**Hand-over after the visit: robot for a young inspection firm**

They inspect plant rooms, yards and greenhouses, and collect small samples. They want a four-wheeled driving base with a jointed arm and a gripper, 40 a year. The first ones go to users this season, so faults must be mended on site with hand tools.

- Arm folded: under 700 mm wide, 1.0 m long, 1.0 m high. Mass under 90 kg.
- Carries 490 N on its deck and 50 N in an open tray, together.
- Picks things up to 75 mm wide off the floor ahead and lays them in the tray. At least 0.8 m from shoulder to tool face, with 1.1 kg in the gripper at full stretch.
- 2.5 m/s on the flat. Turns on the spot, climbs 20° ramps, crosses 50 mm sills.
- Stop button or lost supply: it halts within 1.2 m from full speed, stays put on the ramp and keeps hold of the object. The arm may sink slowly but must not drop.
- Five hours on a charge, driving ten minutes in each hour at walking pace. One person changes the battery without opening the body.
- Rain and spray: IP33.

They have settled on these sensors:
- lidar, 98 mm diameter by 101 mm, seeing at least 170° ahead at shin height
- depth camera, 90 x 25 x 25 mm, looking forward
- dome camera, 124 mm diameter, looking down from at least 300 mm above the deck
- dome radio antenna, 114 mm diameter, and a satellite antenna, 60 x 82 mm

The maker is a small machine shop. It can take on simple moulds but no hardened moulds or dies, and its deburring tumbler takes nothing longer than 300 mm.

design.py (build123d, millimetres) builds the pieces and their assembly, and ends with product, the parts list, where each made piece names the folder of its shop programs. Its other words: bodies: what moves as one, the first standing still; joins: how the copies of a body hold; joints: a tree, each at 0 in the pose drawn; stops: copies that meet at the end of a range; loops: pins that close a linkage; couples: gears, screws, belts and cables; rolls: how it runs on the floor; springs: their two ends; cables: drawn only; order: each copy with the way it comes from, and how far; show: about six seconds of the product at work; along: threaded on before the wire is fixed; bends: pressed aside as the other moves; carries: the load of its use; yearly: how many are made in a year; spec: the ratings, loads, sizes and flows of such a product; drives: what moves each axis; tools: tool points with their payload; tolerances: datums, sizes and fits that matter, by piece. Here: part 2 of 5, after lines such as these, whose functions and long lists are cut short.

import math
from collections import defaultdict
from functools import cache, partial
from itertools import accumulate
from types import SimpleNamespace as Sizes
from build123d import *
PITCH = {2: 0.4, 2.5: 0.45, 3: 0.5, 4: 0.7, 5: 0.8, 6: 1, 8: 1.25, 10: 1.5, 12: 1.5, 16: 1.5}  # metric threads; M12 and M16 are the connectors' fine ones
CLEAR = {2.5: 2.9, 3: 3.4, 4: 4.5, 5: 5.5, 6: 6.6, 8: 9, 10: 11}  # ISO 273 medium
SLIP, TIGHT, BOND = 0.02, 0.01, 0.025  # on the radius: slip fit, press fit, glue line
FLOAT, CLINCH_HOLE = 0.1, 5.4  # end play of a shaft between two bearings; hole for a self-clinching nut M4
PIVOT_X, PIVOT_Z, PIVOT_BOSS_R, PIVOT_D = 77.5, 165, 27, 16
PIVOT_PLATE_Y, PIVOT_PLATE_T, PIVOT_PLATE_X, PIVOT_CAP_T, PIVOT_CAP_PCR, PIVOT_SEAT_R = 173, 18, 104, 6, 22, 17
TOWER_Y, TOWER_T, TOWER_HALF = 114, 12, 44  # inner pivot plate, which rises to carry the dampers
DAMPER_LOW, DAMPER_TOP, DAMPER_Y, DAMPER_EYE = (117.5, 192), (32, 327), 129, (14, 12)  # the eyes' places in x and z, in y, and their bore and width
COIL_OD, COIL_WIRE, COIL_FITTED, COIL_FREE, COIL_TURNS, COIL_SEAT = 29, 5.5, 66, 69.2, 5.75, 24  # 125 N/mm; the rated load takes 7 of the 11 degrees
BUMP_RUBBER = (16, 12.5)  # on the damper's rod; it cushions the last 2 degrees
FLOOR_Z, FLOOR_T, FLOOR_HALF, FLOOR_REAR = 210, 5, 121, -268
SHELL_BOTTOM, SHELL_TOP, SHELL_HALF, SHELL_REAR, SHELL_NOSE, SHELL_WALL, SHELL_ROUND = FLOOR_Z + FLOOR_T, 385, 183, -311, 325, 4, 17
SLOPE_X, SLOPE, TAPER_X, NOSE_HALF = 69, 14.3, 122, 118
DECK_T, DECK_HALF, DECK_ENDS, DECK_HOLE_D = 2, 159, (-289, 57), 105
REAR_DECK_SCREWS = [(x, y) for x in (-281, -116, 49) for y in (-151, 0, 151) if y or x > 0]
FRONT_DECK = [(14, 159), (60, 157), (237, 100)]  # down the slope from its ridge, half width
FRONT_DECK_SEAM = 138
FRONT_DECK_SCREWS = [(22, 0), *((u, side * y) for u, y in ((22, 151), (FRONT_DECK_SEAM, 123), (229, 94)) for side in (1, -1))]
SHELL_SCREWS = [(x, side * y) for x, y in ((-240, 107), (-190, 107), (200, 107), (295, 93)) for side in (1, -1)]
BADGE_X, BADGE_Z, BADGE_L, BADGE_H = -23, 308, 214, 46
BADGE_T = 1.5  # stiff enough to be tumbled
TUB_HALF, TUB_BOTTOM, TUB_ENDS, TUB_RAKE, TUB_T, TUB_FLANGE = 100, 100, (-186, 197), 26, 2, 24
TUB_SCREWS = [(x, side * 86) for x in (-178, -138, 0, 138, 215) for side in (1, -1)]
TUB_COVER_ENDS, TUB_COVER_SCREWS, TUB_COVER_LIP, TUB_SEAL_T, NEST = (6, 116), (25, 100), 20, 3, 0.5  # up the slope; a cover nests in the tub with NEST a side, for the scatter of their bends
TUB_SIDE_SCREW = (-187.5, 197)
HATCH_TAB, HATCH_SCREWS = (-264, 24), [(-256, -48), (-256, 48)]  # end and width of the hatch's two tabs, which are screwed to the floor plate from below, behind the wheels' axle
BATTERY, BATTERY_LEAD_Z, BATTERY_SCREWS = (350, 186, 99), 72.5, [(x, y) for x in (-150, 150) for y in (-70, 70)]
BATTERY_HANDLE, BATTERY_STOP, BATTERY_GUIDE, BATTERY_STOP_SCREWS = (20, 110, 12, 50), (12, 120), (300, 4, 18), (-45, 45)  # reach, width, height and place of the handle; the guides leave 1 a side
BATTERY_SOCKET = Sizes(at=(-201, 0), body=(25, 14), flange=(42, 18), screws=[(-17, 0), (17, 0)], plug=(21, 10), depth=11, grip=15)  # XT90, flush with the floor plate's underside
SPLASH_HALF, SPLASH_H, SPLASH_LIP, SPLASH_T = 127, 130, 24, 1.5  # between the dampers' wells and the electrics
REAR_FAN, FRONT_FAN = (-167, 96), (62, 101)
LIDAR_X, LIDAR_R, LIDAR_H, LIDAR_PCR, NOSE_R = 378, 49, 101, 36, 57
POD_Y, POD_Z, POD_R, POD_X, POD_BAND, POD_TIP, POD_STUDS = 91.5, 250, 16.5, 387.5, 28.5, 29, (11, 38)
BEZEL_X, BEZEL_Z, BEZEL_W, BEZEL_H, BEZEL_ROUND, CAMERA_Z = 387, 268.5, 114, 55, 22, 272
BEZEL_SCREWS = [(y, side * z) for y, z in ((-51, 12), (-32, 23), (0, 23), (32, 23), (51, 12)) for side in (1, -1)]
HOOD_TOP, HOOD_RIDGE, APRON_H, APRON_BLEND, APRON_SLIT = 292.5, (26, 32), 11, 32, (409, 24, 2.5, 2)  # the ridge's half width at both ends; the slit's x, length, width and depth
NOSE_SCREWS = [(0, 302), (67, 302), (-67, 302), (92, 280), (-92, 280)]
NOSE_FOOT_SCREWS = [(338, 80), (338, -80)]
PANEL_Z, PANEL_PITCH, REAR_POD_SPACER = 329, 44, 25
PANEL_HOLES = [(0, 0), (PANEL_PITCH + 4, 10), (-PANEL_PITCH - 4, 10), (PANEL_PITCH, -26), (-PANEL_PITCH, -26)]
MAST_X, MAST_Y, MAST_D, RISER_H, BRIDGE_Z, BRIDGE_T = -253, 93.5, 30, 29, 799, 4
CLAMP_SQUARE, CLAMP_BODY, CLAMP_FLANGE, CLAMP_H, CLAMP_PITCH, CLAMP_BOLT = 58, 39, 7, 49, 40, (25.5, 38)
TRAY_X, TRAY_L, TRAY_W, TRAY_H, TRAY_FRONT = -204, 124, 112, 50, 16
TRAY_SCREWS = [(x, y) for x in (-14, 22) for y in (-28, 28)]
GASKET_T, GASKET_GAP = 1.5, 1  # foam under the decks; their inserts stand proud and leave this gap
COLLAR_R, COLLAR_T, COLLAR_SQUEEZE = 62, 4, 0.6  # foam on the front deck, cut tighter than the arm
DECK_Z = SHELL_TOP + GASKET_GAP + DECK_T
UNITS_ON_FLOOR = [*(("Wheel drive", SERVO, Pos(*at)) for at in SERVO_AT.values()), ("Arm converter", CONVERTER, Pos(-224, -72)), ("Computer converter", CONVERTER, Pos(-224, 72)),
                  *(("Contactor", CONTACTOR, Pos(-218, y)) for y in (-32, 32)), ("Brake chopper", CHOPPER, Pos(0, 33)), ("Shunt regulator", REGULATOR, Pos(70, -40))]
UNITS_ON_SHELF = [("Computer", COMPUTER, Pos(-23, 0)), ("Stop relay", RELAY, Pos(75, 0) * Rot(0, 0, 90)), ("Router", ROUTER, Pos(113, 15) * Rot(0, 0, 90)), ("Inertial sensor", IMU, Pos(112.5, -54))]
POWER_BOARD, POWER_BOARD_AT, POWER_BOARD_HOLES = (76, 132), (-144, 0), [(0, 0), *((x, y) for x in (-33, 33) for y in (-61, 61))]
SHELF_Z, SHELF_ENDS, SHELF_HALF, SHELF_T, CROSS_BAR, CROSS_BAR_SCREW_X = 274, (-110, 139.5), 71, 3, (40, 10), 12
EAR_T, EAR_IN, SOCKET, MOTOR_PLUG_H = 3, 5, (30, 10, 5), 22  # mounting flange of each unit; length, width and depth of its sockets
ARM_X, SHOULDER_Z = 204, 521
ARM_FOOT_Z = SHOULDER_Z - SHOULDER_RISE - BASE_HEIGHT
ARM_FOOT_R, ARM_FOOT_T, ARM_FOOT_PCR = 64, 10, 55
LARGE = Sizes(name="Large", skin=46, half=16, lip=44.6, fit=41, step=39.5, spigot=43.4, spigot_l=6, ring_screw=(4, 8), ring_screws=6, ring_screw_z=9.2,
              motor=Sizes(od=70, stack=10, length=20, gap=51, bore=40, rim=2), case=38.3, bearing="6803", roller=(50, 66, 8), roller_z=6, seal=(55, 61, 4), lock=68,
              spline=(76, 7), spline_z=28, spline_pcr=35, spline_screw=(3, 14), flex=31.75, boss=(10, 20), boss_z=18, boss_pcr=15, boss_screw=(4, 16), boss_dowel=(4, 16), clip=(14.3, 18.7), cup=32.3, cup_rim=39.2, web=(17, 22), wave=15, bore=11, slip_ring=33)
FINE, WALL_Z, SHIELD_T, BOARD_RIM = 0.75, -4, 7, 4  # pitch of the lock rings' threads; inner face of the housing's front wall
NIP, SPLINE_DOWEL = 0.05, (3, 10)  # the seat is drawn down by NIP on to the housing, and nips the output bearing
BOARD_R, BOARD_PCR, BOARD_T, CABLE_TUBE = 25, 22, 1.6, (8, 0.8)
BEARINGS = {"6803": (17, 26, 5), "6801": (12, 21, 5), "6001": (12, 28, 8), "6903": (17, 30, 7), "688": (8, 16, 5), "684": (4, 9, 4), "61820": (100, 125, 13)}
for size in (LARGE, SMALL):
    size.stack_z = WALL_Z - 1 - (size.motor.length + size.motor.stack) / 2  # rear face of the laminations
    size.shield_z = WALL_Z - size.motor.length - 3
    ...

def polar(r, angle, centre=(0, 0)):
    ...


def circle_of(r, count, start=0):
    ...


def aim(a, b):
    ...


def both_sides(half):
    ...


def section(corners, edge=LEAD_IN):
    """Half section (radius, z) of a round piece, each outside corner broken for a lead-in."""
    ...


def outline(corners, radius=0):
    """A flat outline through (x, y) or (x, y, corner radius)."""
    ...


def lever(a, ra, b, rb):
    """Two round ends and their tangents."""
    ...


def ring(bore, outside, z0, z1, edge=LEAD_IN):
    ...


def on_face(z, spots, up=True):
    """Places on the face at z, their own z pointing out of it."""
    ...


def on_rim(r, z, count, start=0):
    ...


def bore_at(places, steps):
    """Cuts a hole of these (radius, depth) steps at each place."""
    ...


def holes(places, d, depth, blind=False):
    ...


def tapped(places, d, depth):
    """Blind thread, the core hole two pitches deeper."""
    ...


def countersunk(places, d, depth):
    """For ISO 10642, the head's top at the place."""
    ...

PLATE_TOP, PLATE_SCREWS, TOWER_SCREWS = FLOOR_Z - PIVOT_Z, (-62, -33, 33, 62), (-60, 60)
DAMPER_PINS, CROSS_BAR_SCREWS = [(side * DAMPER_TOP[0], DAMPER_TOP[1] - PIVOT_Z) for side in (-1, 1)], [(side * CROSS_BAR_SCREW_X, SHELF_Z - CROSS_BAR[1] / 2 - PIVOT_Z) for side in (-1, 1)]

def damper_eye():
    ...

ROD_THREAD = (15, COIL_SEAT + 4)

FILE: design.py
def make_damper_eye():
    """With the spring's lower seat; it screws off the rod, so that the spring goes on."""
    with BuildPart() as eye:
        revolve(section([(0, 8), (5.5, 8), (5.5, COIL_SEAT - 4), (COIL_OD / 2, COIL_SEAT - 4), (COIL_OD / 2, COIL_SEAT), (8.5, COIL_SEAT), (8.5, ROD_THREAD[1]), (4, ROD_THREAD[1]), (4, ROD_THREAD[0] - 2), (0, ROD_THREAD[0] - 2)]), Axis.Z)
        add(damper_eye())
    return eye.part


def make_bump_rubber():
    return ring(7.8, BUMP_RUBBER[0], 0, BUMP_RUBBER[1], 1)


def make_coil_spring():
    return ring(COIL_OD - 2 * COIL_WIRE, COIL_OD, 0, COIL_FITTED, 0)


SLEEVE_COLLAR, SLEEVE_END, WASHER_T = DAMPER_Y - TOWER_Y - DAMPER_EYE[1] / 2 - 0.2, DAMPER_Y - TOWER_Y + DAMPER_EYE[1] / 2 + 0.2, 1.6


def make_damper_sleeve():
    """Bolted down on its collar; the damper's eye swings on it."""
    journal = DAMPER_EYE[0] / 2 - 0.03
    with BuildPart() as sleeve:
        revolve(section([(4.25, 0), (9, 0), (9, SLEEVE_COLLAR), (journal, SLEEVE_COLLAR), (journal, SLEEVE_END), (4.25, SLEEVE_END)]), Axis.Z)
    return sleeve.part


def make_washer(d):
    return ring(d + 0.4, 2 * d, 0, WASHER_T, 0)


# ---------------------------------------------------------------- Chassis and body
SLOPE_PLANE = Pos(SLOPE_X, 0, SHELL_TOP) * Rot(0, SLOPE, 0)
ON_TOP, ON_SLOPE = Pos(0, 0, SHELL_TOP + GASKET_GAP), SLOPE_PLANE * Pos(0, 0, GASKET_GAP)  # the decks' undersides
ARM_ON_SLOPE = (ARM_X - SLOPE_X) / math.cos(math.radians(SLOPE))
PEDESTAL_SCREWS, ARM_FOOT_SCREWS = circle_of(ARM_FOOT_PCR, 4), circle_of(ARM_FOOT_PCR, 4, 45)
LIDAR_SCREWS, WHEEL_LEAD_AT, WHEEL_LEAD_SLOT = circle_of(LIDAR_PCR, 3), (150, 109), 10  # a wheel's cable is laid in from the edge, with both its plugs on


def ears(*units):
    return [tuple((at * Pos(side * (size[0] / 2 - EAR_IN), 0)).position)[:2] for _, size, at in units for side in (1, -1)]


def moved(spots, to):
    return [(x + to[0], y + to[1]) for x, y in spots]


GROMMETS = {"Wheel": (14, 9, FLOOR_T), "Bridge": (9, 6, BRIDGE_T)}  # hole, bore, panel
WHEEL_LEADS = both_sides([WHEEL_LEAD_AT, (-WHEEL_LEAD_AT[0], WHEEL_LEAD_AT[1])])


def make_grommet(hole, bore, panel):
    r = hole / 2
    with BuildPart() as grommet:
        revolve(section([(bore / 2, -1.2), (r - 0.3, -1.2), (r + 0.5, -0.2), (r + 0.5, 0), (r, 0), (r, panel), (r + 1.3, panel), (r + 1.3, panel + 1.5), (bore / 2, panel + 1.5)]), Axis.Z)
    return grommet.part


def make_floor_plate():
    shoulder = (317, FLOOR_HALF)
    tangent = polar(NOSE_R, aim((LIDAR_X, 0), shoulder) - math.degrees(math.acos(NOSE_R / math.dist((LIDAR_X, 0), shoulder))), (LIDAR_X, 0))
    half = [tangent, (*shoulder, 8), (124, FLOOR_HALF, 3), (124, TOWER_Y - 0.5, 4), (70, TOWER_Y - 0.5, 4), (70, PIVOT_PLATE_Y, 3), (-70, PIVOT_PLATE_Y, 3), (-70, TOWER_Y - 0.5, 4), (-124, TOWER_Y - 0.5, 4), (-124, FLOOR_HALF, 3), (FLOOR_REAR, FLOOR_HALF, 12)]
    with BuildPart() as floor:
        with BuildSketch():
            add(outline(both_sides(half)))
            with Locations((LIDAR_X, 0)):
                Circle(NOSE_R)
                Circle(10, mode=Mode.SUBTRACT)
            with Locations((0, TOWER_Y - TOWER_T / 2), (0, TOWER_T / 2 - TOWER_Y)):
                RectangleRounded(2 * TOWER_HALF + 3, TOWER_T + 1, 1, mode=Mode.SUBTRACT)
            with Locations(BATTERY_SOCKET.at):
                RectangleRounded(*(side + 0.6 for side in BATTERY_SOCKET.body), 2, mode=Mode.SUBTRACT)
            with Locations(*((x, math.copysign(FLOOR_HALF, y)) for x, y in WHEEL_LEADS)):
                Rectangle(WHEEL_LEAD_SLOT, 2 * (FLOOR_HALF - WHEEL_LEAD_AT[1]), mode=Mode.SUBTRACT)
        extrude(amount=FLOOR_T)
        holes(on_face(FLOOR_T, SHELL_SCREWS), CLEAR[4], FLOOR_T + 1)
        holes(on_face(FLOOR_T, TUB_SCREWS), CLEAR[5], FLOOR_T + 1)  # wide, for the scatter of the tub's bends
        holes(on_face(FLOOR_T, HATCH_SCREWS), CLINCH_HOLE, FLOOR_T + 1)
        holes(on_face(FLOOR_T, WHEEL_LEADS), GROMMETS["Wheel"][0], FLOOR_T + 1)
        holes(on_face(FLOOR_T, NOSE_FOOT_SCREWS), CLEAR[3], FLOOR_T + 1)
        holes(on_face(FLOOR_T, moved(PEDESTAL_SCREWS, (ARM_X, 0))), CLEAR[6], FLOOR_T + 1)
        holes(on_face(FLOOR_T, [(x, side * (TOWER_Y - TOWER_T / 2)) for x in TOWER_SCREWS for side in (1, -1)]), CLEAR[5], FLOOR_T + 1)
        holes(on_face(FLOOR_T, [(x, side * (PIVOT_PLATE_Y - PIVOT_PLATE_T / 2)) for x in PLATE_SCREWS for side in (1, -1)]), CLEAR[5], FLOOR_T + 1)
        holes(on_face(FLOOR_T, ears(*UNITS_ON_FLOOR)), 4, FLOOR_T + 1)
        holes(on_face(FLOOR_T, moved(POWER_BOARD_HOLES, POWER_BOARD_AT) + moved(BATTERY_SOCKET.screws, BATTERY_SOCKET.at)), 3, FLOOR_T + 1)
        countersunk(on_face(FLOOR_T, moved(LIDAR_SCREWS, (LIDAR_X, 0))), 4, FLOOR_T + 1)
    return floor.part


def channel(half, height, t, radius, lip=0):
    """Section of a bent U that stands on z = 0, with lips turned in if it has them."""
    outer = [(half - lip, height, 0), (half, height, radius + t)] if lip else [(half, height, 0)]
    inner = [(half - t, height - t, radius), (half - lip, height - t, 0)] if lip else [(half - t, height, 0)]
    right, back = [*outer, (half, 0, radius + t)], [(half - t, t, radius), *inner]
    return Plane.YZ * outline([*right, *((-y, z, r) for y, z, r in right[::-1]), *((-y, z, r) for y, z, r in back[::-1]), *back])


TUB_H, STOP_BAR_X = FLOOR_Z - TUB_BOTTOM, (BATTERY[0] + BATTERY_STOP[0]) / 2
STOP_BAR_SCREWS = [(STOP_BAR_X, y) for y in BATTERY_STOP_SCREWS]
TUB_RUN = math.tan(math.radians(TUB_RAKE))
TUB_COVER_AT = [Pos(x, 0, 0) * Rot(0, 0, turn) * Rot(0, TUB_RAKE - 90, 0) for x, turn in zip(TUB_ENDS, (180, 0))]
TUB_COVER_HOLES = [Pos(u, side * TUB_HALF, 13) * Rot(-90 * side, 0, 0) for u in TUB_COVER_SCREWS for side in (1, -1)]
TUB_SIDE_HOLES = [Pos(TUB_SIDE_SCREW[0], side * TUB_HALF, TUB_SIDE_SCREW[1] - TUB_BOTTOM) * Rot(-90 * side, 0, 0) for side in (1, -1)]
COVER_HALF = TUB_HALF - TUB_T - NEST


def make_tub():
    """Battery box; its underside is z = 0."""
    bend, spread = 2 * TUB_T, (TUB_H - 2 * TUB_T) * TUB_RUN
    with BuildPart() as tub:
        extrude(channel(TUB_HALF, TUB_H, TUB_T, TUB_T, TUB_FLANGE), 300, both=True)
        side = [(TUB_ENDS[1] + bend * TUB_RUN, 0), (TUB_ENDS[1] + bend * TUB_RUN, bend), (TUB_ENDS[1] + spread, TUB_H - bend), (TUB_ENDS[1] + spread, TUB_H)]
        extrude(Plane.XZ * outline([*side, *((sum(TUB_ENDS) - x, z) for x, z in side[::-1])]), TUB_HALF + 1, both=True, mode=Mode.INTERSECT)
        holes(on_face(TUB_H, TUB_SCREWS) + TUB_SIDE_HOLES, CLINCH_HOLE, TUB_T + 0.5)
        holes(on_face(TUB_H, ears(*UNITS_ON_FLOOR[:4])), CLEAR[6], TUB_T + 0.5)  # under the drives' screws
        holes(on_face(0, STOP_BAR_SCREWS, False), CLEAR[5], TUB_T + 0.5)
        holes(on_face(0, BATTERY_SCREWS, False), CLEAR[6], TUB_T + 0.5)  # wide, for the battery's play between its guides
        holes([TUB_COVER_AT[1] * hole for hole in TUB_COVER_HOLES], CLEAR[4], TUB_T + 0.5)
    return tub.part


def tub_cover_ends(z):
    """Its flanges are cut back, to pass under the tub's lips."""
    return TUB_COVER_ENDS[0], round(TUB_COVER_ENDS[1] - max(z - 2 * TUB_T, 0) * TUB_RUN, 3)


def cover_pan():
    """x runs up the slope."""
    with BuildPart() as pan:
        extrude(Pos(TUB_COVER_ENDS[0], 0, 0) * channel(COVER_HALF, TUB_COVER_LIP, TUB_T, TUB_T), TUB_COVER_ENDS[1] - TUB_COVER_ENDS[0], (1, 0, 0))
        side = [(0, 0), *((tub_cover_ends(z)[1], z) for z in (0, 2 * TUB_T, TUB_COVER_LIP)), (0, TUB_COVER_LIP)]
        extrude(Plane.XZ * outline(side), TUB_HALF, both=True, mode=Mode.INTERSECT)
    return pan.part


def make_tub_cover():
    """Closes the front for good."""
    with BuildPart() as cover:
        add(cover_pan())
        holes(TUB_COVER_HOLES, CLINCH_HOLE, 2 * TUB_T + NEST + 0.5)
    return cover.part


def make_cover_shim():
    """Chosen to fill the gap that the bends leave under each of the front cover's screws."""
    return ring(CLEAR[4], 10, -NEST, 0, 0)


HATCH_KNEE, HATCH_BEND = (TUB_H - TUB_T) / math.cos(math.radians(TUB_RAKE)), 90 - TUB_RAKE  # where the tabs' outer face turns level, and by how much
HATCH_TAB_L = TUB_ENDS[0] - (TUB_H - TUB_T) * TUB_RUN - HATCH_TAB[0]


def make_battery_hatch():
    end = polar(HATCH_TAB_L, -HATCH_BEND, (HATCH_KNEE, 0))
    tab = outline([(TUB_COVER_ENDS[1], 0), (HATCH_KNEE, 0, TUB_T), end, polar(TUB_T, TUB_RAKE, end), (HATCH_KNEE + TUB_T * math.tan(math.radians(HATCH_BEND / 2)), TUB_T, 2 * TUB_T), (TUB_COVER_ENDS[1], TUB_T)])
    with BuildPart() as hatch:
        add(cover_pan())
        for _, y in HATCH_SCREWS:
            extrude(Plane.XZ.offset(y) * tab, HATCH_TAB[1] / 2, both=True)
        holes([TUB_COVER_AT[0].inverse() * at for at in on_face(TUB_H, HATCH_SCREWS)], CLEAR[5], TUB_T + 0.5)  # wide, as they lie across a bend
    return hatch.part


def make_tub_seal():
    """Lines a cover, and presses on the tub's floor, its lips and the floor plate."""
    half, between = COVER_HALF - 2 * TUB_T, TUB_HALF - TUB_FLANGE - 0.5
    with BuildPart() as seal:
        extrude(outline(both_sides([(121.2, between), (118.9, between), (118.9, half), (0.7, half)])), TUB_SEAL_T)
    return seal.part


def make_battery_stop():
    """Pushed home against it, the battery lies over its screw holes."""
    side, length = BATTERY_STOP
    with BuildPart() as stop:
        Box(side, length, side, align=(Align.CENTER, Align.CENTER, Align.MIN))
        holes(on_face(0, [(0, y) for y in BATTERY_STOP_SCREWS], False), 5, side + 1)
    return stop.part


def make_battery_guide():
    """Its ends are bevelled, to lead the battery in."""
    length, thickness, height = BATTERY_GUIDE
    with BuildPart() as guide:
        extrude(outline([(-length / 2, 0), (length / 2, 0), (length / 2, -1.5), (length / 2 - 12, -thickness), (12 - length / 2, -thickness), (-length / 2, -1.5)]), height)
    return guide.part


def make_splash_wall():
    """x runs up from the floor, z outward."""
    with BuildPart() as wall:
        extrude(channel(SPLASH_HALF, SPLASH_LIP, SPLASH_T, SPLASH_T), SPLASH_H, (1, 0, 0))
        holes(on_face(SPLASH_T, [(z + PIVOT_Z - SHELL_BOTTOM, x) for x, z in CROSS_BAR_SCREWS]), CLEAR[4], SPLASH_T + 1)
        holes(on_face(SPLASH_T, [(z + PIVOT_Z - SHELL_BOTTOM, x) for x, z in DAMPER_PINS]), 10, SPLASH_T + 1)
    return wall.part


def make_battery():
    with BuildPart() as battery:
        with BuildSketch():
            RectangleRounded(*BATTERY[:2], 8)
        extrude(amount=BATTERY[2])
        chamfer(battery.edges().group_by(Axis.Z)[0], 2.5)
        reach, width, height, z = BATTERY_HANDLE
        with BuildSketch(Plane.XY.offset(z)):
            with Locations((-BATTERY[0] / 2, 0)):
                RectangleRounded(2 * reach, width, 8)
                RectangleRounded(2 * reach - 8, width - 16, 4, mode=Mode.SUBTRACT)
        extrude(amount=height / 2, both=True)
        holes(on_face(0, BATTERY_SCREWS, False), 5, 10)
    return battery.part


def make_battery_socket():
    """Its mouth looks down, flush with the floor plate: once the plug is drawn, nothing stands in the battery's way."""
    with BuildPart() as socket:
        with BuildSketch():
            RectangleRounded(*BATTERY_SOCKET.flange, 4)
        extrude(amount=EAR_T)
        with BuildSketch(Plane.XY.offset(-FLOOR_T)):
            RectangleRounded(*BATTERY_SOCKET.body, 2)
        extrude(amount=2 * BATTERY_SOCKET.depth)
        with BuildSketch(Plane.XY.offset(-FLOOR_T)):
            RectangleRounded(*BATTERY_SOCKET.plug, 2)
        extrude(amount=BATTERY_SOCKET.depth, mode=Mode.SUBTRACT)
        holes(on_face(EAR_T, BATTERY_SOCKET.screws), CLEAR[3], EAR_T + 1)
    return socket.part


def make_plug(length, width, depth, grip):
    """Its nose lies under z = 0."""
    with BuildPart() as plug:
        with BuildSketch():
            RectangleRounded(length, width, 2)
        extrude(amount=-depth)
        chamfer(plug.edges().group_by(Axis.Z)[0], 0.5)
        with BuildSketch():
            RectangleRounded(length + 2, width + 4, 3)
        extrude(amount=grip)
    return plug.part


def socket_places(size):
    """A unit's two sockets; on a slim unit they lie along it."""
    return [Pos(end * (size[0] - 4 * EAR_IN) / 4, 0, size[2]) * Rot(0, 0, 0 if size[1] < SOCKET[0] else 90) for end in (-1, 1)]


def make_unit(size, plugged=True):
    """A boxed unit on a mounting flange, with keyed sockets on top, or with leads of its own."""
    length, width, height = size
    with BuildPart() as unit:
        with BuildSketch():
            RectangleRounded(length, width, 3)
        extrude(amount=EAR_T)
        with BuildSketch():
            RectangleRounded(length - 4 * EAR_IN, width - 1, 2)
        extrude(amount=height)
        if plugged:
            with Locations(*socket_places(size)):
                Box(SOCKET[0] if width < SOCKET[0] else min(width - 8, SOCKET[0]), SOCKET[1], 2 * SOCKET[2], mode=Mode.SUBTRACT)
        holes(on_face(EAR_T, ears(("", size, Pos()))), CLEAR[4], EAR_T + 1)
    return unit.part


BAY_HALF = TOWER_Y - TOWER_T - SPLASH_T  # between the splash walls
SHELF_SCREWS = [(x, side * (SHELF_HALF - 6)) for x, _ in CROSS_BAR_SCREWS for side in (1, -1)]


def make_cross_bar():
    """Milled to length, it spaces the towers, whose own screws are tightened after it, and carries the shelf."""
    width, height = CROSS_BAR
    with BuildPart() as bar:
        Box(width, 2 * BAY_HALF, height, align=(Align.CENTER, Align.CENTER, Align.MAX))
        tapped([Pos(x, side * BAY_HALF, -height / 2) * Rot(-90 * side, 0, 0) for x, _ in CROSS_BAR_SCREWS for side in (1, -1)], 4, 13)
        holes(on_face(0, SHELF_SCREWS), 4, height + 1)
    return bar.part


def make_shelf():
    with BuildPart() as shelf:
        extrude(outline(both_sides([(x, SHELF_HALF) for x in SHELF_ENDS]), 3), SHELF_T)
        holes(on_face(SHELF_T, ears(*UNITS_ON_SHELF)), CLINCH_HOLE, SHELF_T + 1)
        holes(on_face(SHELF_T, SHELF_SCREWS), CLEAR[4], SHELF_T + 1)
    return shelf.part


def make_power_board():
    with BuildPart() as board:
        with BuildSketch():
            RectangleRounded(*POWER_BOARD, 3)
        extrude(amount=BOARD_T)
        holes(on_face(BOARD_T, POWER_BOARD_HOLES), 3.2, 2)
    return board.part


def make_board_spacer():
    return ring(3.2, 6, 0, 6, 0)


PEDESTAL_SECTION = [(44, 0), (ARM_FOOT_R, 0), (ARM_FOOT_R, ARM_FOOT_Z - SHELL_BOTTOM), (44, ARM_FOOT_Z - SHELL_BOTTOM)]


def make_pedestal():
    height = ARM_FOOT_Z - SHELL_BOTTOM
    with BuildPart() as pedestal:
        revolve(section(PEDESTAL_SECTION, 0.5), Axis.Z)
        tapped(on_face(height, ARM_FOOT_SCREWS) + on_face(0, PEDESTAL_SCREWS, False), 6, 13)
    return pedestal.part


def shrunk(corners, by):
    """A counter-clockwise outline with every side moved in."""
    points = [Vector(*c) for c in corners]
    inward = [Vector(0, 0, 1).cross(b - a).normalized() for a, b in zip(points, points[1:] + points[:1])]
    return [tuple(p + (m + n) * (by / (1 + m.dot(n))))[:2] for p, m, n in zip(points, inward[-1:] + inward, inward)]


NOSE_TOP = SHELL_TOP - (SHELL_NOSE - SLOPE_X) * math.tan(math.radians(SLOPE))
SHELL_PLAN = [(SHELL_REAR, -SHELL_HALF), (TAPER_X, -SHELL_HALF), (SHELL_NOSE, -NOSE_HALF), (SHELL_NOSE, NOSE_HALF), (TAPER_X, SHELL_HALF), (SHELL_REAR, SHELL_HALF)]
SHELL_SIDE = [(-280, SHELL_BOTTOM), (SHELL_NOSE, SHELL_BOTTOM), (SHELL_NOSE, NOSE_TOP), (SLOPE_X, SHELL_TOP), (SHELL_REAR, SHELL_TOP), (SHELL_REAR, 275)]
REAR_RELIEF, REAR_RELIEF_Y, REAR_RELIEF_R = [(-340, 190), (-99, 190), (-172, 290), (-340, 290)], 139, 85
FRONT_RELIEF = [(170, 167.6, 294), (310, 122.8, 294), (118, 183, 215), (205, 127, 264), (325, 104, 264)]  # three corners on the side, two on its floor


def shell_form(wall):
    """The body's skin with the reliefs over the wheels, moved in by wall."""
    top, top_front, foot, deep, deep_front = (Vector(*corner) for corner in FRONT_RELIEF)
    with BuildPart() as front:
        with Locations((250, 170, 250)):
            Box(330, 200, 200)
        for a, b, c in ((top, top_front, deep), (foot, top, deep), (deep, deep_front, deep - Vector(0, 0, 1))):
            out = (b - a).cross(c - a).normalized()
            out = out if out.Y > 0 else -out
            split(bisect_by=Plane(a - out * wall, z_dir=out))
        fillet(front.edges().sort_by_distance(deep)[:3], 22 + wall)
    with BuildPart() as rear:
        corners = shrunk(REAR_RELIEF, -wall)
        corners[2] = (*corners[2], REAR_RELIEF_R + wall)
        extrude(Plane.XZ.offset(REAR_RELIEF_Y - wall) * outline(corners), 70)
        fillet(rear.faces().sort_by(Axis.Y)[-1].edges().filter_by(lambda e: e.center().X > -330 and e.center().Z > 200), 12 + wall)
    with BuildPart() as form:
        extrude(outline(shrunk(SHELL_PLAN, wall)), SHELL_TOP + 10)
        extrude(Plane.XZ * outline(shrunk(SHELL_SIDE, wall)), SHELL_HALF + 10, both=True, mode=Mode.INTERSECT)
        above = lambda e: e.center().Z > SHELL_BOTTOM + wall + 0.5
        fillet(form.edges().filter_by(above), SHELL_ROUND - wall)
        for relief, radius in ((rear.part, 8), (front.part, 12)):
            add([relief, mirror(relief, Plane.XZ, mode=Mode.PRIVATE)], mode=Mode.SUBTRACT)
            fillet(form.edges(Select.NEW).filter_by(above), radius - wall)
        fillet(form.faces().sort_by(Axis.Z)[0].edges(), 6 - wall)
    return form.part


TOP_OPENING = both_sides([(39, 141), (-283, 141)])
SLOPE_OPENING = both_sides([(280, 82), (130, 132), (101, 132)])
BOTTOM_OPENING = both_sides([(305, 76), (240, 98), (178, 98), (160, 119), (128, 119), (128, 142), (108, 170), (-100, 170), (-110, 147), (-128, 133), (-128, 119), (-160, 119), (-178, 98), (-262, 98)])
ON_NOSE = Pos(SHELL_NOSE, 0, 0) * Plane.YZ.location  # x to the left, y up
ON_REAR = Pos(SHELL_REAR, 0, PANEL_Z) * Rot(0, 0, 180) * Plane.YZ.location
NOSE_LEAD_AT, REAR_PODS = (0, 244), [(POD_Y, 0), (-POD_Y, 0)]
DECK_INSERTS = [*on_face(SHELL_TOP, REAR_DECK_SCREWS), *(SLOPE_PLANE * at for at in on_face(0, FRONT_DECK_SCREWS))]
SHELL_INSERTS = [*on_face(SHELL_BOTTOM, SHELL_SCREWS, False), *(ON_NOSE * at for at in on_face(0, NOSE_SCREWS))]

def make_shell():
    outside, inside = shell_form(0), shell_form(SHELL_WALL)
    with BuildPart() as shell:
        add(outside)
        add(inside, mode=Mode.SUBTRACT)
        for opening in (TOP_OPENING, SLOPE_OPENING):
            extrude(Pos(0, 0, 318) * outline(opening, 6), 80, mode=Mode.SUBTRACT)
        extrude(Pos(0, 0, SHELL_BOTTOM - 1) * outline(BOTTOM_OPENING, 6), SHELL_WALL + 2, mode=Mode.SUBTRACT)
        holes(DECK_INSERTS + SHELL_INSERTS, 5, SHELL_WALL + 0.5)
        holes([ON_NOSE * Pos(*NOSE_LEAD_AT), *(ON_REAR * Pos(*spot) for spot in PANEL_HOLES)], 22.5, SHELL_WALL + 0.5)
        holes([ON_REAR * Pos(*spot) for spot in REAR_PODS], 12.5, SHELL_WALL + 0.5)
    return shell.part


def fan_screws(size):
    pitch = {60: 50, 40: 32}[size] / 2
    return [(x, y) for x in (-pitch, pitch) for y in (-pitch, pitch)]


MASTS = [(MAST_X, -MAST_Y), (MAST_X, MAST_Y)]
CLAMP_SCREWS = circle_of(CLAMP_PITCH / math.sqrt(2), 4, 45)
REAR_FANS, FRONT_FANS = both_sides([REAR_FAN]), both_sides([FRONT_FAN])


RUBBER_GROMMET_HOLE = 16  # hole in the panel
RUBBER_GROMMET_T = 2  # panel thickness
RUBBER_GROMMET_BORE = 12  # bore, for the cable
RUBBER_GROMMET_OD = 21  # flange diameter
RUBBER_GROMMET_F = 2  # flange thickness, each side
RUBBER_GROMMET_H = 6  # height over all
RUBBER_GROMMET_SKIN = 0  # skin that closes the bore at the outer face, 0 if open


def make_rubber_grommet_grommet():
    with BuildPart() as grommet:
        with Locations((0, 0, RUBBER_GROMMET_F / 2), (0, 0, -RUBBER_GROMMET_T - RUBBER_GROMMET_F / 2)):
            Cylinder(RUBBER_GROMMET_OD / 2, RUBBER_GROMMET_F)
        fillet(grommet.edges(), 0.4 * RUBBER_GROMMET_F)
        with Locations((0, 0, -RUBBER_GROMMET_T / 2)):
            Cylinder(RUBBER_GROMMET_HOLE / 2, RUBBER_GROMMET_T)  # the groove that the panel sits in
        with Locations((0, 0, RUBBER_GROMMET_F - RUBBER_GROMMET_SKIN)):
            Cylinder(RUBBER_GROMMET_BORE / 2, RUBBER_GROMMET_H - RUBBER_GROMMET_SKIN, align=(Align.CENTER, Align.CENTER, Align.MAX), mode=Mode.SUBTRACT)
        rims = grommet.edges().filter_by(GeomType.CIRCLE).filter_by(lambda e: abs(e.radius - RUBBER_GROMMET_BORE / 2) < 0.01).sort_by(Axis.Z)
        fillet(rims[:1] if RUBBER_GROMMET_SKIN else rims, 0.2 * RUBBER_GROMMET_F)
    return grommet.part


def make_rear_deck():
    with BuildPart() as deck:
        extrude(outline(both_sides([(DECK_ENDS[1], DECK_HALF), (DECK_ENDS[0], DECK_HALF)]), 5), DECK_T)
        holes(on_face(DECK_T, REAR_DECK_SCREWS), CLEAR[4], 3)
        holes(on_face(DECK_T, REAR_FANS), 57, 3)
        holes(on_face(DECK_T, [spot for fan in REAR_FANS for spot in moved(fan_screws(60), fan)]), CLEAR[3], 3)
        holes(on_face(DECK_T, MASTS), RUBBER_GROMMET_HOLE, 3)
        holes(on_face(DECK_T, [spot for mast in MASTS for spot in moved(CLAMP_SCREWS, mast)]), CLEAR[5], 3)
        holes(on_face(DECK_T, moved(TRAY_SCREWS, (TRAY_X, 0))), CLINCH_HOLE, 3)
    return deck.part


def front_deck(side):
    """The sloping deck is split beside the arm, so that it comes off with the arm in place."""
    with BuildPart() as deck:
        extrude(outline(both_sides(FRONT_DECK[::-1]), 5), DECK_T)
        with Locations((FRONT_DECK_SEAM + side * 0.2, 0, 0)):
            Box(300, 400, 10, align=(Align.MIN if side > 0 else Align.MAX, Align.CENTER, Align.CENTER), mode=Mode.INTERSECT)
        holes(on_face(DECK_T, [(ARM_ON_SLOPE, 0)]), DECK_HOLE_D, 3)
        holes(on_face(DECK_T, FRONT_DECK_SCREWS), CLEAR[4], 3)
        if side < 0:
            holes(on_face(DECK_T, FRONT_FANS), 37, 3)
            holes(on_face(DECK_T, [spot for fan in FRONT_FANS for spot in moved(fan_screws(40), fan)]), CLEAR[3], 3)
    return deck.part


def make_upper_front_deck():
    return front_deck(-1)


def make_lower_front_deck():
    return front_deck(1)


def gasket(deck, opening, screws):
    with BuildPart() as foam:
        extrude(outline(shrunk(deck, 1), 4), GASKET_T)
        extrude(outline(opening, 6), GASKET_T, mode=Mode.SUBTRACT)
        holes(on_face(GASKET_T, screws), 6, GASKET_T + 1)
    return foam.part


def make_rear_gasket():
    return gasket(both_sides([(DECK_ENDS[1], DECK_HALF), (DECK_ENDS[0], DECK_HALF)]), TOP_OPENING, REAR_DECK_SCREWS)


def make_front_gasket():
    return gasket(both_sides(FRONT_DECK[::-1]), [((x - SLOPE_X) / math.cos(math.radians(SLOPE)), y) for x, y in SLOPE_OPENING], FRONT_DECK_SCREWS)


def make_collar_half():
    """Two of these meet at the front deck's seam; their oval is the arm's section along the slope."""
    with BuildPart() as collar:
        with BuildSketch():
            Circle(COLLAR_R)
            Ellipse(LARGE.skin / math.cos(math.radians(SLOPE)) - COLLAR_SQUEEZE, LARGE.skin - COLLAR_SQUEEZE, mode=Mode.SUBTRACT)
            split(bisect_by=Plane.YZ)
        extrude(amount=COLLAR_T)
    return collar.part


def make_badge():
    with BuildPart() as badge:
        with BuildSketch():
            SlotOverall(BADGE_L, BADGE_H)
        extrude(amount=BADGE_T)
    return badge.part


FAN_DEPTH, GRILLE_H, GRILLE_ROOM, FILTER_T = {60: 15, 40: 10}, 9, 6.5, 3


def make_fan(size):
    depth = FAN_DEPTH[size]
    with BuildPart() as fan:
        with BuildSketch():
            RectangleRounded(size, size, 4)
            Circle(size / 2 - 1.5, mode=Mode.SUBTRACT)
            Circle(size / 5)
        extrude(amount=-depth)
        with Locations((0, 0, 1 - depth)):
            Box(size - 1, 3, 2)
            Box(3, size - 1, 2)
        with Locations((0, 0, 0.5 - depth / 2)), PolarLocations(0.31 * size, 7, 10):
            Box(0.26 * size, 0.8, 0.8 * depth, rotation=(50, 0, 0))
        holes(on_face(0, fan_screws(size)), CLEAR[3], depth + 1)
    return fan.part


def make_grille(size):
    with BuildPart() as grille:
        with BuildSketch():
            RectangleRounded(size + 1, size + 1, 3)
        extrude(amount=GRILLE_H)
        chamfer(grille.edges().group_by(Axis.Z)[-1], 1)
        Cylinder(size / 2 - 2, 2 * GRILLE_ROOM, mode=Mode.SUBTRACT)
        with BuildSketch():
            for r in range(size // 2 - 2, 5, -6):
                Circle(r - 0.2)
                Circle(r - 4, mode=Mode.SUBTRACT)
            for angle in (45, -45):
                Rectangle(size, 2.5, rotation=angle, mode=Mode.SUBTRACT)
        extrude(amount=GRILLE_H, mode=Mode.SUBTRACT)
        with PolarLocations((size + 1) / 2, 2):
            Box(2.4, 8, 10, mode=Mode.SUBTRACT)  # to prise it off
        holes(on_face(0, fan_screws(size), False), 2.3, GRILLE_H + 1)
    return grille.part


def make_filter(size):
    """Keeps rain and dirt out, under the grille's slots."""
    return ring(0, size - 4.1, GRILLE_ROOM - FILTER_T, GRILLE_ROOM, 0)


def make_tray():
    with BuildPart() as tray:
        loft([Pos(-flare / 2, 0, z) * outline(both_sides([(TRAY_L / 2 + flare / 2, TRAY_W / 2 + flare), (-TRAY_L / 2 - flare / 2, TRAY_W / 2 + flare)]), 8 + flare) for z, flare in ((0, 0), (TRAY_H - 14, 0), (TRAY_H - 4, 6), (TRAY_H, 6))], ruled=True)
        with BuildPart(mode=Mode.SUBTRACT) as room:
            with Locations((4 - TRAY_L / 2, 0, 4)):
                Box(TRAY_L - 4 - TRAY_FRONT, TRAY_W - 6, TRAY_H + 20, align=(Align.MIN, Align.CENTER, Align.MIN))
            fillet(room.edges().filter_by(lambda e: e.center().Z < TRAY_H + 20), 18)
        extrude(Plane.YZ * outline([(3 - TRAY_W / 2, TRAY_H + 1), (-44, 22, 12), (44, 22, 12), (TRAY_W / 2 - 3, TRAY_H + 1)]), TRAY_L, mode=Mode.SUBTRACT)
        holes(on_face(4, TRAY_SCREWS), CLEAR[4], 5)
    return tray.part


# ---------------------------------------------------------------- Nose and rear panel
def nose_section(x, half, low, high, radius):
    return Plane.YZ.offset(x) * outline([(-half, low), (half, low), (half, high), (-half, high)], radius)


BEZEL_FACE = Pos(BEZEL_X, 0, BEZEL_Z) * Plane.YZ.location
CAMERA, CAMERA_X, NOSE_FLANGE = (90, 25, 25), BEZEL_X - 30, 7
CAMERA_BACK = Pos(CAMERA_X, 0, CAMERA_Z) * Plane.YZ.location
BRACKET, CAMERA_SCREWS, BRACKET_SCREWS = (112, 16, 2), [(-22.5, 0), (22.5, 0)], [(-51, 0), (51, 0)]


def make_nose_housing():
    """Built from the shell's nose (x = 0) and the floor plate's top (z = 0)."""
    x, z = lambda world: world - SHELL_NOSE, lambda world: world - SHELL_BOTTOM
    lidar = (x(LIDAR_X), 0)
    corner = (NOSE_FLANGE, 102)
    tangent = polar(NOSE_R - 1, aim(lidar, corner) - math.degrees(math.acos((NOSE_R - 1) / math.dist(lidar, corner))), lidar)
    low, high, face, web = z(BEZEL_Z - BEZEL_H / 2), z(BEZEL_Z + BEZEL_H / 2), x(BEZEL_X), z(POD_Z + POD_R)
    ridge = lambda at, half: Plane.YZ.offset(at) * outline([(-half - 5, high - 5), (half + 5, high - 5), (half, high), (-half, high)])
    cone, (slit_x, slit_l, slit_w, slit_depth) = (NOSE_R - 2, 12, low + 1 - APRON_H), APRON_SLIT
    fall, slit_r = cone[2] / (cone[0] - cone[1]), slit_l**2 / (8 * slit_depth) + slit_depth / 2
    with BuildPart() as nose:
        with BuildSketch():
            add(outline(both_sides([tangent, corner, (NOSE_FLANGE, 80), (0, 80)])))
            with Locations(lidar):
                Circle(NOSE_R - 1)
            split(bisect_by=Plane.YZ)
        extrude(amount=web)
        fillet(nose.edges().group_by(Axis.Z)[-1].filter_by(lambda e: e.center().X > NOSE_FLANGE + 1), 7)
        extrude(Plane.XZ * outline([(face, APRON_H, APRON_BLEND), (face, high), (2 * face, high), (2 * face, APRON_H)]), BEZEL_W, both=True, mode=Mode.SUBTRACT)
        with Locations((*lidar, APRON_H)):
            Cone(*cone, align=(Align.CENTER, Align.CENTER, Align.MIN))
        split(bisect_by=Plane.YZ)
        with Locations(Pos(x(slit_x), 0, APRON_H + fall * (cone[0] + LIDAR_X - slit_x)) * Rot(0, math.degrees(math.atan(fall)), 0) * Pos(0, 0, slit_r - slit_depth)):
            Cylinder(slit_r, slit_w, rotation=(90, 0, 0), mode=Mode.SUBTRACT)
        extrude(nose_section(face, BEZEL_W / 2 + 0.5, low - 0.5, high + 0.5, BEZEL_ROUND + 0.5), 40, (1, 0, 0), mode=Mode.SUBTRACT)  # room for the bezel
        extrude(nose_section(0, 100, z(234), z(310), 28), NOSE_FLANGE, (1, 0, 0))
        loft([nose_section(NOSE_FLANGE - 1, 86, low - 6, z(HOOD_TOP), 27), nose_section(face, BEZEL_W / 2, low, high, BEZEL_ROUND)])
        loft([ridge(at, half) for at, half in zip((NOSE_FLANGE - 1, face), HOOD_RIDGE)])
        for side in (1, -1):
            with Locations(Pos(0, side * POD_Y, z(POD_Z)) * Rot(0, 90, 0)):
                Cylinder(POD_R + 0.5, x(POD_X), align=(Align.CENTER, Align.CENTER, Align.MIN))
        extrude(nose_section(-1, 60, z(240), z(HOOD_TOP - 4), 6), x(CAMERA_X) - 9, (1, 0, 0), mode=Mode.SUBTRACT)
        extrude(nose_section(-1, 46, z(CAMERA_Z - 13), z(CAMERA_Z + 13), 12), x(BEZEL_X) - 4, (1, 0, 0), mode=Mode.SUBTRACT)
        extrude(nose_section(-1, 38, z(CAMERA_Z - 12), z(CAMERA_Z + 12), 11), x(BEZEL_X) + 2, (1, 0, 0), mode=Mode.SUBTRACT)
        extrude(Pos(0, 0, -1) * outline(both_sides([(x(LIDAR_X) + 14, 14), (20, 55), (4, 55)])), 12, mode=Mode.SUBTRACT)
        extrude(Pos(0, 0, -1) * outline(both_sides([(27, 14), (-1, 14)])), 30, mode=Mode.SUBTRACT)  # the lidar's lead
        for side in (1, -1):
            bore_at([Pos(x(POD_X), side * POD_Y, z(POD_Z)) * Rot(0, 90, 0)], [(6.25, -1), (6.25, 5), (12, 5), (12, x(POD_X) + 1)])
        extrude(nose_section(-1, POD_Y, z(POD_Z - 5), z(POD_Z + 5), 2), 8, (1, 0, 0), mode=Mode.SUBTRACT)  # the pods' leads
        extrude(nose_section(-1, BRACKET[0] / 2 + 0.5, z(CAMERA_Z - BRACKET[1] / 2 - 0.5), z(CAMERA_Z + BRACKET[1] / 2 + 0.5), 2), x(CAMERA_X) + 1, (1, 0, 0), mode=Mode.SUBTRACT)
        home = Pos(-SHELL_NOSE, 0, -SHELL_BOTTOM)
        holes([home * CAMERA_BACK * at for at in on_face(0, BRACKET_SCREWS, False)], 2.3, 9)
        holes([home * ON_NOSE * at for at in on_face(NOSE_FLANGE, NOSE_SCREWS)], CLEAR[4], NOSE_FLANGE + 1)
        holes([home * BEZEL_FACE * at for at in on_face(0, BEZEL_SCREWS)], 1.7, 6.5)
        holes([home * at for at in on_face(SHELL_BOTTOM, NOSE_FOOT_SCREWS, False)], 2.3, 10)
    return nose.part


def bezel_outline():
    return outline(both_sides([(BEZEL_W / 2, BEZEL_H / 2), (-BEZEL_W / 2, BEZEL_H / 2)]), BEZEL_ROUND)


def make_window():
    with BuildPart() as pane:
        extrude(bezel_outline(), 2)
        holes(on_face(2, BEZEL_SCREWS), 2.5, 3)
    return pane.part


def make_bezel():
    with BuildPart() as bezel:
        extrude(bezel_outline(), 2)
        with BuildSketch():
            with Locations((0, CAMERA_Z - BEZEL_Z)):
                SlotOverall(76, 25)
        extrude(amount=2, mode=Mode.SUBTRACT)
        holes(on_face(2, BEZEL_SCREWS), 2.5, 3)
    return bezel.part


def make_depth_camera():
    with BuildPart() as camera:
        with BuildSketch():
            SlotOverall(*CAMERA[:2])
        extrude(amount=CAMERA[2])
        holes(on_face(CAMERA[2], [(-32, 0), (-10, 0), (18, 0), (32, 0)]), 9, 1)
        holes(on_face(0, CAMERA_SCREWS, False), 3, 4)
    return camera.part


def make_camera_bracket():
    with BuildPart() as bracket:
        with BuildSketch():
            RectangleRounded(*BRACKET[:2], 3)
            SlotOverall(14, 8, mode=Mode.SUBTRACT)  # the camera's plug
        extrude(amount=-BRACKET[2])
        holes(on_face(0, CAMERA_SCREWS + BRACKET_SCREWS), CLEAR[3], BRACKET[2] + 1)
    return bracket.part


def make_pod(stud):
    """The antenna's metal body, on an M12 bulkhead stud."""
    with BuildPart() as pod:
        revolve(section([(2.5, -stud), (6, -stud), (6, 0), (POD_R, 0), (POD_R, POD_BAND), (0, POD_BAND), (0, 5), (2.5, 5)]), Axis.Z)
    return pod.part


def make_radome():
    with BuildPart() as radome:
        with BuildSketch(Plane.XZ):
            with BuildLine():
                Spline((POD_R, 0), (13.8, 13), (7, 25), (0, POD_TIP), tangents=((0, 1), (-1, 0)))
                Polyline((0, POD_TIP), (0, 0), (POD_R, 0))
            make_face()
        revolve(axis=Axis.Z)
    return radome.part


def make_pod_spacer():
    return ring(12.5, 2 * POD_R, 0, REAR_POD_SPACER)


def make_lidar():
    with BuildPart() as lidar:
        revolve(section([(0, 0), (LIDAR_R, 0), (LIDAR_R, -20), (30, -20), (30, 13 - LIDAR_H), (LIDAR_R, 13 - LIDAR_H), (LIDAR_R, -LIDAR_H), (0, -LIDAR_H)], 1), Axis.Z)
        holes(on_face(0, LIDAR_SCREWS), 4, 9)
    return lidar.part


def make_lidar_window():
    return ring(2 * LIDAR_R - 6, 2 * LIDAR_R - 1, 13 - LIDAR_H, -20, 0)


def make_rear_panel():
    with BuildPart() as panel:
        extrude(outline([(-115, -42), (115, -42), (115, 30), (-115, 30)], 10), DECK_T)
        holes(on_face(DECK_T, PANEL_HOLES), 22.5, 3)
        holes(on_face(DECK_T, REAR_PODS), 12.5, 3)
    return panel.part


def make_operator(kind):
    """The front part of a 22 mm panel fitting."""
    head = {"stop": [(14.5, 0), (14.5, 6), (10, 6), (10, 18), (20, 18), (20, 27), (14, 31), (0, 31)], "switch": [(14.5, 0), (14.5, 9), (0, 9)], "button": [(14.5, 0), (14.5, 7), (11, 7), (11, 9), (0, 9)],
            "socket": [(14, 0), (14, 4), (10, 4), (10, 12), (8, 12), (8, -8), (0, -8)]}[kind]
    with BuildPart() as operator:
        revolve(section([(0, -20), (11, -20), (11, 0), *head], 0.5), Axis.Z)
        if kind == "switch":
            with Locations((0, 0, 16)):
                Box(6, 24, 15)
    return operator.part


def make_contact_block():
    with BuildPart() as block:
        Box(30, 30, 44, align=(Align.CENTER, Align.CENTER, Align.MIN))
        holes(on_face(0, [(0, 0)], False), 22, 16)
    return block.part


# ---------------------------------------------------------------- Masts
def make_mast_riser():
    half = CLAMP_SQUARE / 2
    with BuildPart() as riser:
        extrude(Plane.XZ * outline([(-half + 5, 0), (half + 16, 0), (half + 16, 8, 3), (half, 21, 3), (half, RISER_H), (-half, RISER_H), (-half, 18, 3), (-half + 5, 10, 3)]), half, both=True)
        extrude(outline(both_sides([(half + 16, half), (-half, half)]), 6), RISER_H, mode=Mode.INTERSECT)
        holes(on_face(RISER_H, [(0, 0)]), RUBBER_GROMMET_OD + 2, RISER_H + 1)
        holes(on_face(RISER_H, CLAMP_SCREWS), CLEAR[5], RISER_H + 1)
    return riser.part


def make_mast_bar():
    """Backs the deck under both masts."""
    with BuildPart() as bar:
        extrude(outline(both_sides([(27, MAST_Y + 28), (-27, MAST_Y + 28)]), 5), -8)
        holes(on_face(0, both_sides([(0, MAST_Y)])), RUBBER_GROMMET_OD + 2, 9)
        holes(on_face(0, [spot for y in (MAST_Y, -MAST_Y) for spot in moved(CLAMP_SCREWS, (0, y))]), 5, 9)
    return bar.part


def make_tube_clamp():
    with BuildPart() as clamp:
        with BuildSketch():
            RectangleRounded(CLAMP_SQUARE, CLAMP_SQUARE, 7)
        extrude(amount=CLAMP_FLANGE)
        with BuildSketch():
            RectangleRounded(CLAMP_BODY, CLAMP_BODY, 12)
        extrude(amount=CLAMP_H)
        extrude(Plane.XZ * lever((6, CLAMP_BOLT[1] - 8), 13, CLAMP_BOLT, 10.5), 10, both=True)
        bore_at(on_face(CLAMP_H, [(0, 0)]), [(MAST_D / 2, -1), (MAST_D / 2, CLAMP_H - CLAMP_FLANGE), (11, CLAMP_H - CLAMP_FLANGE), (11, CLAMP_H + 1)])
        with Locations((25, 0, CLAMP_FLANGE + 4)):
            Box(30, 2, 50, align=(Align.CENTER, Align.CENTER, Align.MIN), mode=Mode.SUBTRACT)
        holes(on_rim(CLAMP_BODY / 2, 29, 2, 90), 14, 0.6)
        holes([Pos(CLAMP_BOLT[0], -10, CLAMP_BOLT[1]) * Rot(90, 0, 0)], CLEAR[6], 21)
        holes(on_face(CLAMP_FLANGE, CLAMP_SCREWS), CLEAR[5], CLAMP_FLANGE + 1)
    return clamp.part


MAST_FOOT = DECK_Z + RISER_H + CLAMP_FLANGE
MAST_LENGTH, DOME_CAMERA_SCREWS = BRIDGE_Z - CLAMP_FLANGE - MAST_FOOT, circle_of(47, 3, 60)


def make_mast_tube():
    return ring(MAST_D - 3, MAST_D, 0, MAST_LENGTH, 0)


def make_mast_bridge():
    half = CLAMP_SQUARE / 2
    with BuildPart() as bridge:
        extrude(outline(both_sides([(44, 18, 15), (half, 45, 15), (half, MAST_Y + half, 7), (-half, MAST_Y + half, 7), (-half, 45, 15), (-54, 12, 15)])), BRIDGE_T)
        holes(on_face(BRIDGE_T, [(0, MAST_Y), (0, -MAST_Y)]), 24, BRIDGE_T + 1)
        holes(on_face(BRIDGE_T, [(0, 0)]), GROMMETS["Bridge"][0], BRIDGE_T + 1)
        holes(on_face(BRIDGE_T, [spot for y in (MAST_Y, -MAST_Y) for spot in moved(CLAMP_SCREWS, (0, y))]), CLEAR[5], BRIDGE_T + 1)
        holes(on_face(BRIDGE_T, DOME_CAMERA_SCREWS), CLEAR[4], BRIDGE_T + 1)
    return bridge.part


DOME_R, DOME_BASE_H, DOME_H, DOME_SEAM = 57, 37, 52, (47.5, 28)


def make_dome_base():
    with BuildPart() as base:
        revolve(section([(10, 0), (41, 0), (41, 12), (DOME_R, 27), (DOME_R, DOME_BASE_H), (DOME_R - 4, DOME_BASE_H), (DOME_R - 4, 29), (38, 14), (34, 14), (34, DOME_BASE_H), (10, DOME_BASE_H)], 0.5), Axis.Z)
        holes(on_face(DOME_BASE_H, CLAMP_SCREWS), CLEAR[5], DOME_BASE_H + 1)
        with Locations((0, 0, 0)):
            Box(8, 100, 16, align=(Align.CENTER, Align.MIN, Align.CENTER), mode=Mode.SUBTRACT)  # the dome camera's lead
    return base.part


def make_dome_antenna():
    with BuildPart() as dome:
        with BuildSketch(Plane.XZ):
            with BuildLine():
                Spline((DOME_R, 0), DOME_SEAM, (26, 46), (0, DOME_H), tangents=((-0.1, 1), (-1, 0)))
                Polyline((0, DOME_H), (0, 0), (DOME_R, 0))
            make_face()
            with Locations(DOME_SEAM):
                Circle(0.5, mode=Mode.SUBTRACT)
        revolve(axis=Axis.Z)
        holes(on_face(0, CLAMP_SCREWS, False), 5, 10)
    return dome.part


GNSS_DISC, GNSS_SCREWS = 77, [(0, 34), (0, -34)]


def make_gnss_mount():
    socket = CLAMP_H - CLAMP_FLANGE
    with BuildPart() as mount:
        revolve(section([(10, 0), (MAST_D / 2, 0), (MAST_D / 2, socket), (21, socket), (25, socket + 5), (25, 59), (31, 66), (55, 67), (55, GNSS_DISC), (10, GNSS_DISC)], 1), Axis.Z)
        holes(on_face(GNSS_DISC, GNSS_SCREWS), 2.3, 8.5)
        holes(on_rim(25, socket + 11, 1), 5, 10)
        with Locations((0, 0, GNSS_DISC)):
            Box(60, 5, 10, align=(Align.MAX, Align.CENTER, Align.CENTER), mode=Mode.SUBTRACT)  # the antenna's lead
    return mount.part


def make_gnss_antenna():
    with BuildPart() as antenna:
        for side, height in ((60, 14), (52, 22)):
            with BuildSketch():
                RectangleRounded(side, side, 8)
            extrude(amount=height)
        chamfer(antenna.edges().group_by(Axis.Z)[-1], 2)
        with BuildSketch():
            SlotOverall(82, 16, rotation=90)
        extrude(amount=6)
        holes(on_face(6, GNSS_SCREWS), CLEAR[3], 7)
    return antenna.part


DOME_CAMERA_SEAMS = [(60, -13), (62, -20), (61, -27)]  # between its base, body, rim and cover


def make_dome_camera():
    with BuildPart() as camera:
        revolve(section([(0, -2), (8, -2), (8, 0), (52, 0), *DOME_CAMERA_SEAMS, (36, -35), (0, -35)], 0), Axis.Z)
        for r, z in DOME_CAMERA_SEAMS:
            add(ring(2 * r - 3, 2 * r + 6, z - 0.25, z + 0.25, 0), mode=Mode.SUBTRACT)
        with Locations(*on_rim(56, -6, 1, -60)):
            Box(5, 10, 4, mode=Mode.SUBTRACT)  # knock-out for a lead from the side
        holes(on_face(0, DOME_CAMERA_SCREWS), 4, 8)
    return camera.part


def make_camera_bubble():
    with BuildPart() as bubble:
        Sphere(28.5, arc_size2=0, align=(Align.CENTER, Align.CENTER, Align.MAX))
    return bubble.part


# ---------------------------------------------------------------- Arm joint: frameless motor, strain wave gearing, torque-sensing cup
def housing_section(size):
    bore, outside, width = BEARINGS[size.bearing]
    stator, rear, top = size.motor.od / 2 + BOND, size.shield_z - SHIELD_T, size.nose_z
    return [(size.case, rear), (size.case, 1 - size.half), (size.fit - SLIP, 1 - size.half), (size.fit - SLIP, -1), (size.seal[0] / 2, -1), (size.seal[0] / 2, size.roller_z), (size.roller[0] / 2, size.roller_z), (size.roller[0] / 2, top),
            (size.boss[0], top), (size.boss[0], WALL_Z + width + 0.5), (outside / 2 - 1.1, WALL_Z + width + 0.5), (outside / 2 - 1.1, WALL_Z + width), (outside / 2 - TIGHT, WALL_Z + width), (outside / 2 - TIGHT, WALL_Z),
            (stator - 1, WALL_Z), (stator - 1, size.stack_z + size.motor.stack), (stator, size.stack_z + size.motor.stack), (stator, size.shield_z - 1.5), (size.motor.od / 2 + 1, size.shield_z - 1.5), (size.motor.od / 2 + 1, rear)]


def ring_screws(size, r, z):
    return on_rim(r, z, size.ring_screws, 180 / size.ring_screws)


def shield_screws(size, r):
    """Unevenly spaced, so that the shield goes on one way only: with its hole over the stator's leads."""
    return [on_rim(r, size.shield_z - 3.9, 1, angle)[0] for angle in (0, 125, 235)]


def boss_dowels(size):
    """These take the torque from the flexspline, and those of spline_dowels from the circular spline; the screws only clamp."""
    return circle_of(size.boss_pcr, 3, 30)


def spline_dowels(size):
    return circle_of(size.spline_pcr, 2, 30)


def make_housing(size):
    d, length = size.boss_screw
    with BuildPart() as housing:
        revolve(section(housing_section(size)), Axis.Z)
        tapped(on_face(size.nose_z, circle_of(size.boss_pcr, 6)), d, size.nose_z - (size.boss_z + 4 - length) + 1.8 * PITCH[d])
        holes(on_face(size.nose_z, boss_dowels(size)), size.boss_dowel[0] - 2 * TIGHT, size.nose_z - (size.boss_z + 4 - size.boss_dowel[1]) + 1, blind=True)
        holes(ring_screws(size, size.fit, -size.ring_screw_z), size.ring_screw[0], size.fit - size.motor.od / 2 + 2)
        countersunk(shield_screws(size, size.case - 0.15), 2.5, size.case - size.motor.od / 2)
    return housing.part


BOARD_SCREWS, STATOR_LEAD_AT = circle_of(BOARD_PCR, 3, 90), polar(BOARD_PCR, 270)


def shield_section(size):
    bore, outside, width = BEARINGS[size.bearing]
    z, rear = size.shield_z, size.shield_z - SHIELD_T
    return [(outside / 2 - TIGHT, z), (size.motor.od / 2, z), (size.motor.od / 2, z - 1.5), (size.motor.od / 2 + 1 - SLIP, z - 1.5), (size.motor.od / 2 + 1 - SLIP, rear), (BOARD_R, rear), (BOARD_R, size.board_z), (18.5, size.board_z),
            (18.5, z - width - 1.2), (outside / 2 - 1.1, z - width - 1.2), (outside / 2 - 1.1, z - width - FLOAT), (outside / 2 - TIGHT, z - width - FLOAT)]


def make_end_shield(size):
    """Pushed straight on to the housing's shoulder, with the stator's leads through its hole."""
    with BuildPart() as shield:
        revolve(section(shield_section(size)), Axis.Z)
        tapped(on_face(size.board_z, BOARD_SCREWS, False), 2.5, 5.5)
        tapped(shield_screws(size, size.motor.od / 2 + 1 - SLIP), 2.5, 4.7)
        holes(on_face(size.board_z, [STATOR_LEAD_AT], False), 3.5, SHIELD_T + BOARD_RIM + 1)
    return shield.part


def rotor_section(size):
    bore, outside, width = BEARINGS[size.bearing]
    magnets, land, seat = (size.stack_z - 2, size.stack_z + size.motor.stack + 2), bore / 2 + 1.2, size.wave / 2 + 2.5 * TIGHT
    return [(size.bore / 2, size.shield_z - width - 2.6), (bore / 2 - 0.5 - BOND, size.shield_z - width - 2.6), (bore / 2 - 0.5 - BOND, size.shield_z - width), (bore / 2, size.shield_z - width), (bore / 2, size.shield_z), (land, size.shield_z), (land, magnets[0]),
            (size.motor.bore / 2 - BOND, magnets[0]), (size.motor.bore / 2 - BOND, magnets[1]), (size.motor.bore / 2 + 1.5, magnets[1]), (size.motor.bore / 2 + 1.5, magnets[1] + 1), (land, magnets[1] + 1), (land, WALL_Z),
            (bore / 2, WALL_Z), (bore / 2, WALL_Z + width), (bore / 2 - 0.1, WALL_Z + width + 0.6), (bore / 2 - 0.1, size.hub_z[0]), (seat, size.hub_z[0]), (seat, size.hub_z[1]),
            (size.clip[0] / 2, size.hub_z[1]), (size.clip[0] / 2, size.hub_z[1] + 1.1), (seat, size.hub_z[1] + 1.1), (seat, size.cover_z - 0.5), (size.bore / 2, size.cover_z - 0.5)]


def make_rotor_shaft(size):
    with BuildPart() as shaft:
        revolve(section(rotor_section(size)), Axis.Z)
    return shaft.part


def cup_section(size):
    outer, web = size.roller[1] / 2, size.cup + 1.1
    shoulder = [(size.cup, size.roller_top + 2), (outer - 2.3, size.roller_top + 2), (outer - 2.3, size.roller_top)] if size.cup > outer - 2 else [(size.cup, size.roller_top)]  # for the output bearing
    return [(size.lock / 2, 1), (size.fit - SLIP, 1), (size.fit - SLIP, size.half - 1), (size.cup_rim, size.half - 1), (size.cup_rim, size.web[0]), (web, size.web[0]), (web, size.web[1]), (size.cup_rim, size.web[1]),
            (size.cup_rim, size.spline_z + 1.2), (size.spline[0] / 2 + SLIP, size.spline_z + 1.2), (size.spline[0] / 2 + SLIP, size.spline_z), (size.cup, size.spline_z), *shoulder, (outer, size.roller_top),
            (outer, size.roller_z + 0.2), (size.lock / 2 + 0.2, size.roller_z + 0.2), (size.lock / 2 + 0.2, size.roller_z - 1.1), (size.lock / 2, size.roller_z - 1.1)]


def make_torque_cup(size):
    """All of the joint's torque passes through its thin web, under the strain gauges."""
    with BuildPart() as cup:
        revolve(section(cup_section(size)), Axis.Z)
        holes(on_face(size.spline_z, circle_of(size.spline_pcr, 6)), size.spline_screw[0], size.spline_z - size.web[1] + 0.1)
        holes(on_face(size.spline_z, spline_dowels(size)), SPLINE_DOWEL[0] - 2 * TIGHT, size.spline_z - size.web[1] + 0.1)
        holes(ring_screws(size, size.fit, size.ring_screw_z), size.ring_screw[0], size.fit - size.roller[1] / 2 + 1)
    return cup.part


def lock_section(size):
    return [(size.seal[1] / 2, 1), (size.lock / 2, 1), (size.lock / 2, size.roller_z), (size.seal[1] / 2, size.roller_z)]


def make_lock_ring(size):
    with BuildPart() as lock:
        revolve(section(lock_section(size)), Axis.Z)
        holes(on_face(1, circle_of((size.seal[1] + size.lock) / 4 - 0.2, 2), False), 1.2, 2, blind=True)  # for a pin spanner
    return lock.part


def make_lip_seal(size):
    inner, outer, width = size.seal[0] / 2, size.seal[1] / 2, size.seal[2]
    with BuildPart() as seal:
        revolve(section([(outer, 0), (outer, width), (outer - 0.7, width), (outer - 0.7, 0.8), (inner + 0.7, width - 0.6), (inner, width - 0.8), (inner + 0.9, 0)], 0), Axis.Z)
    return seal.part
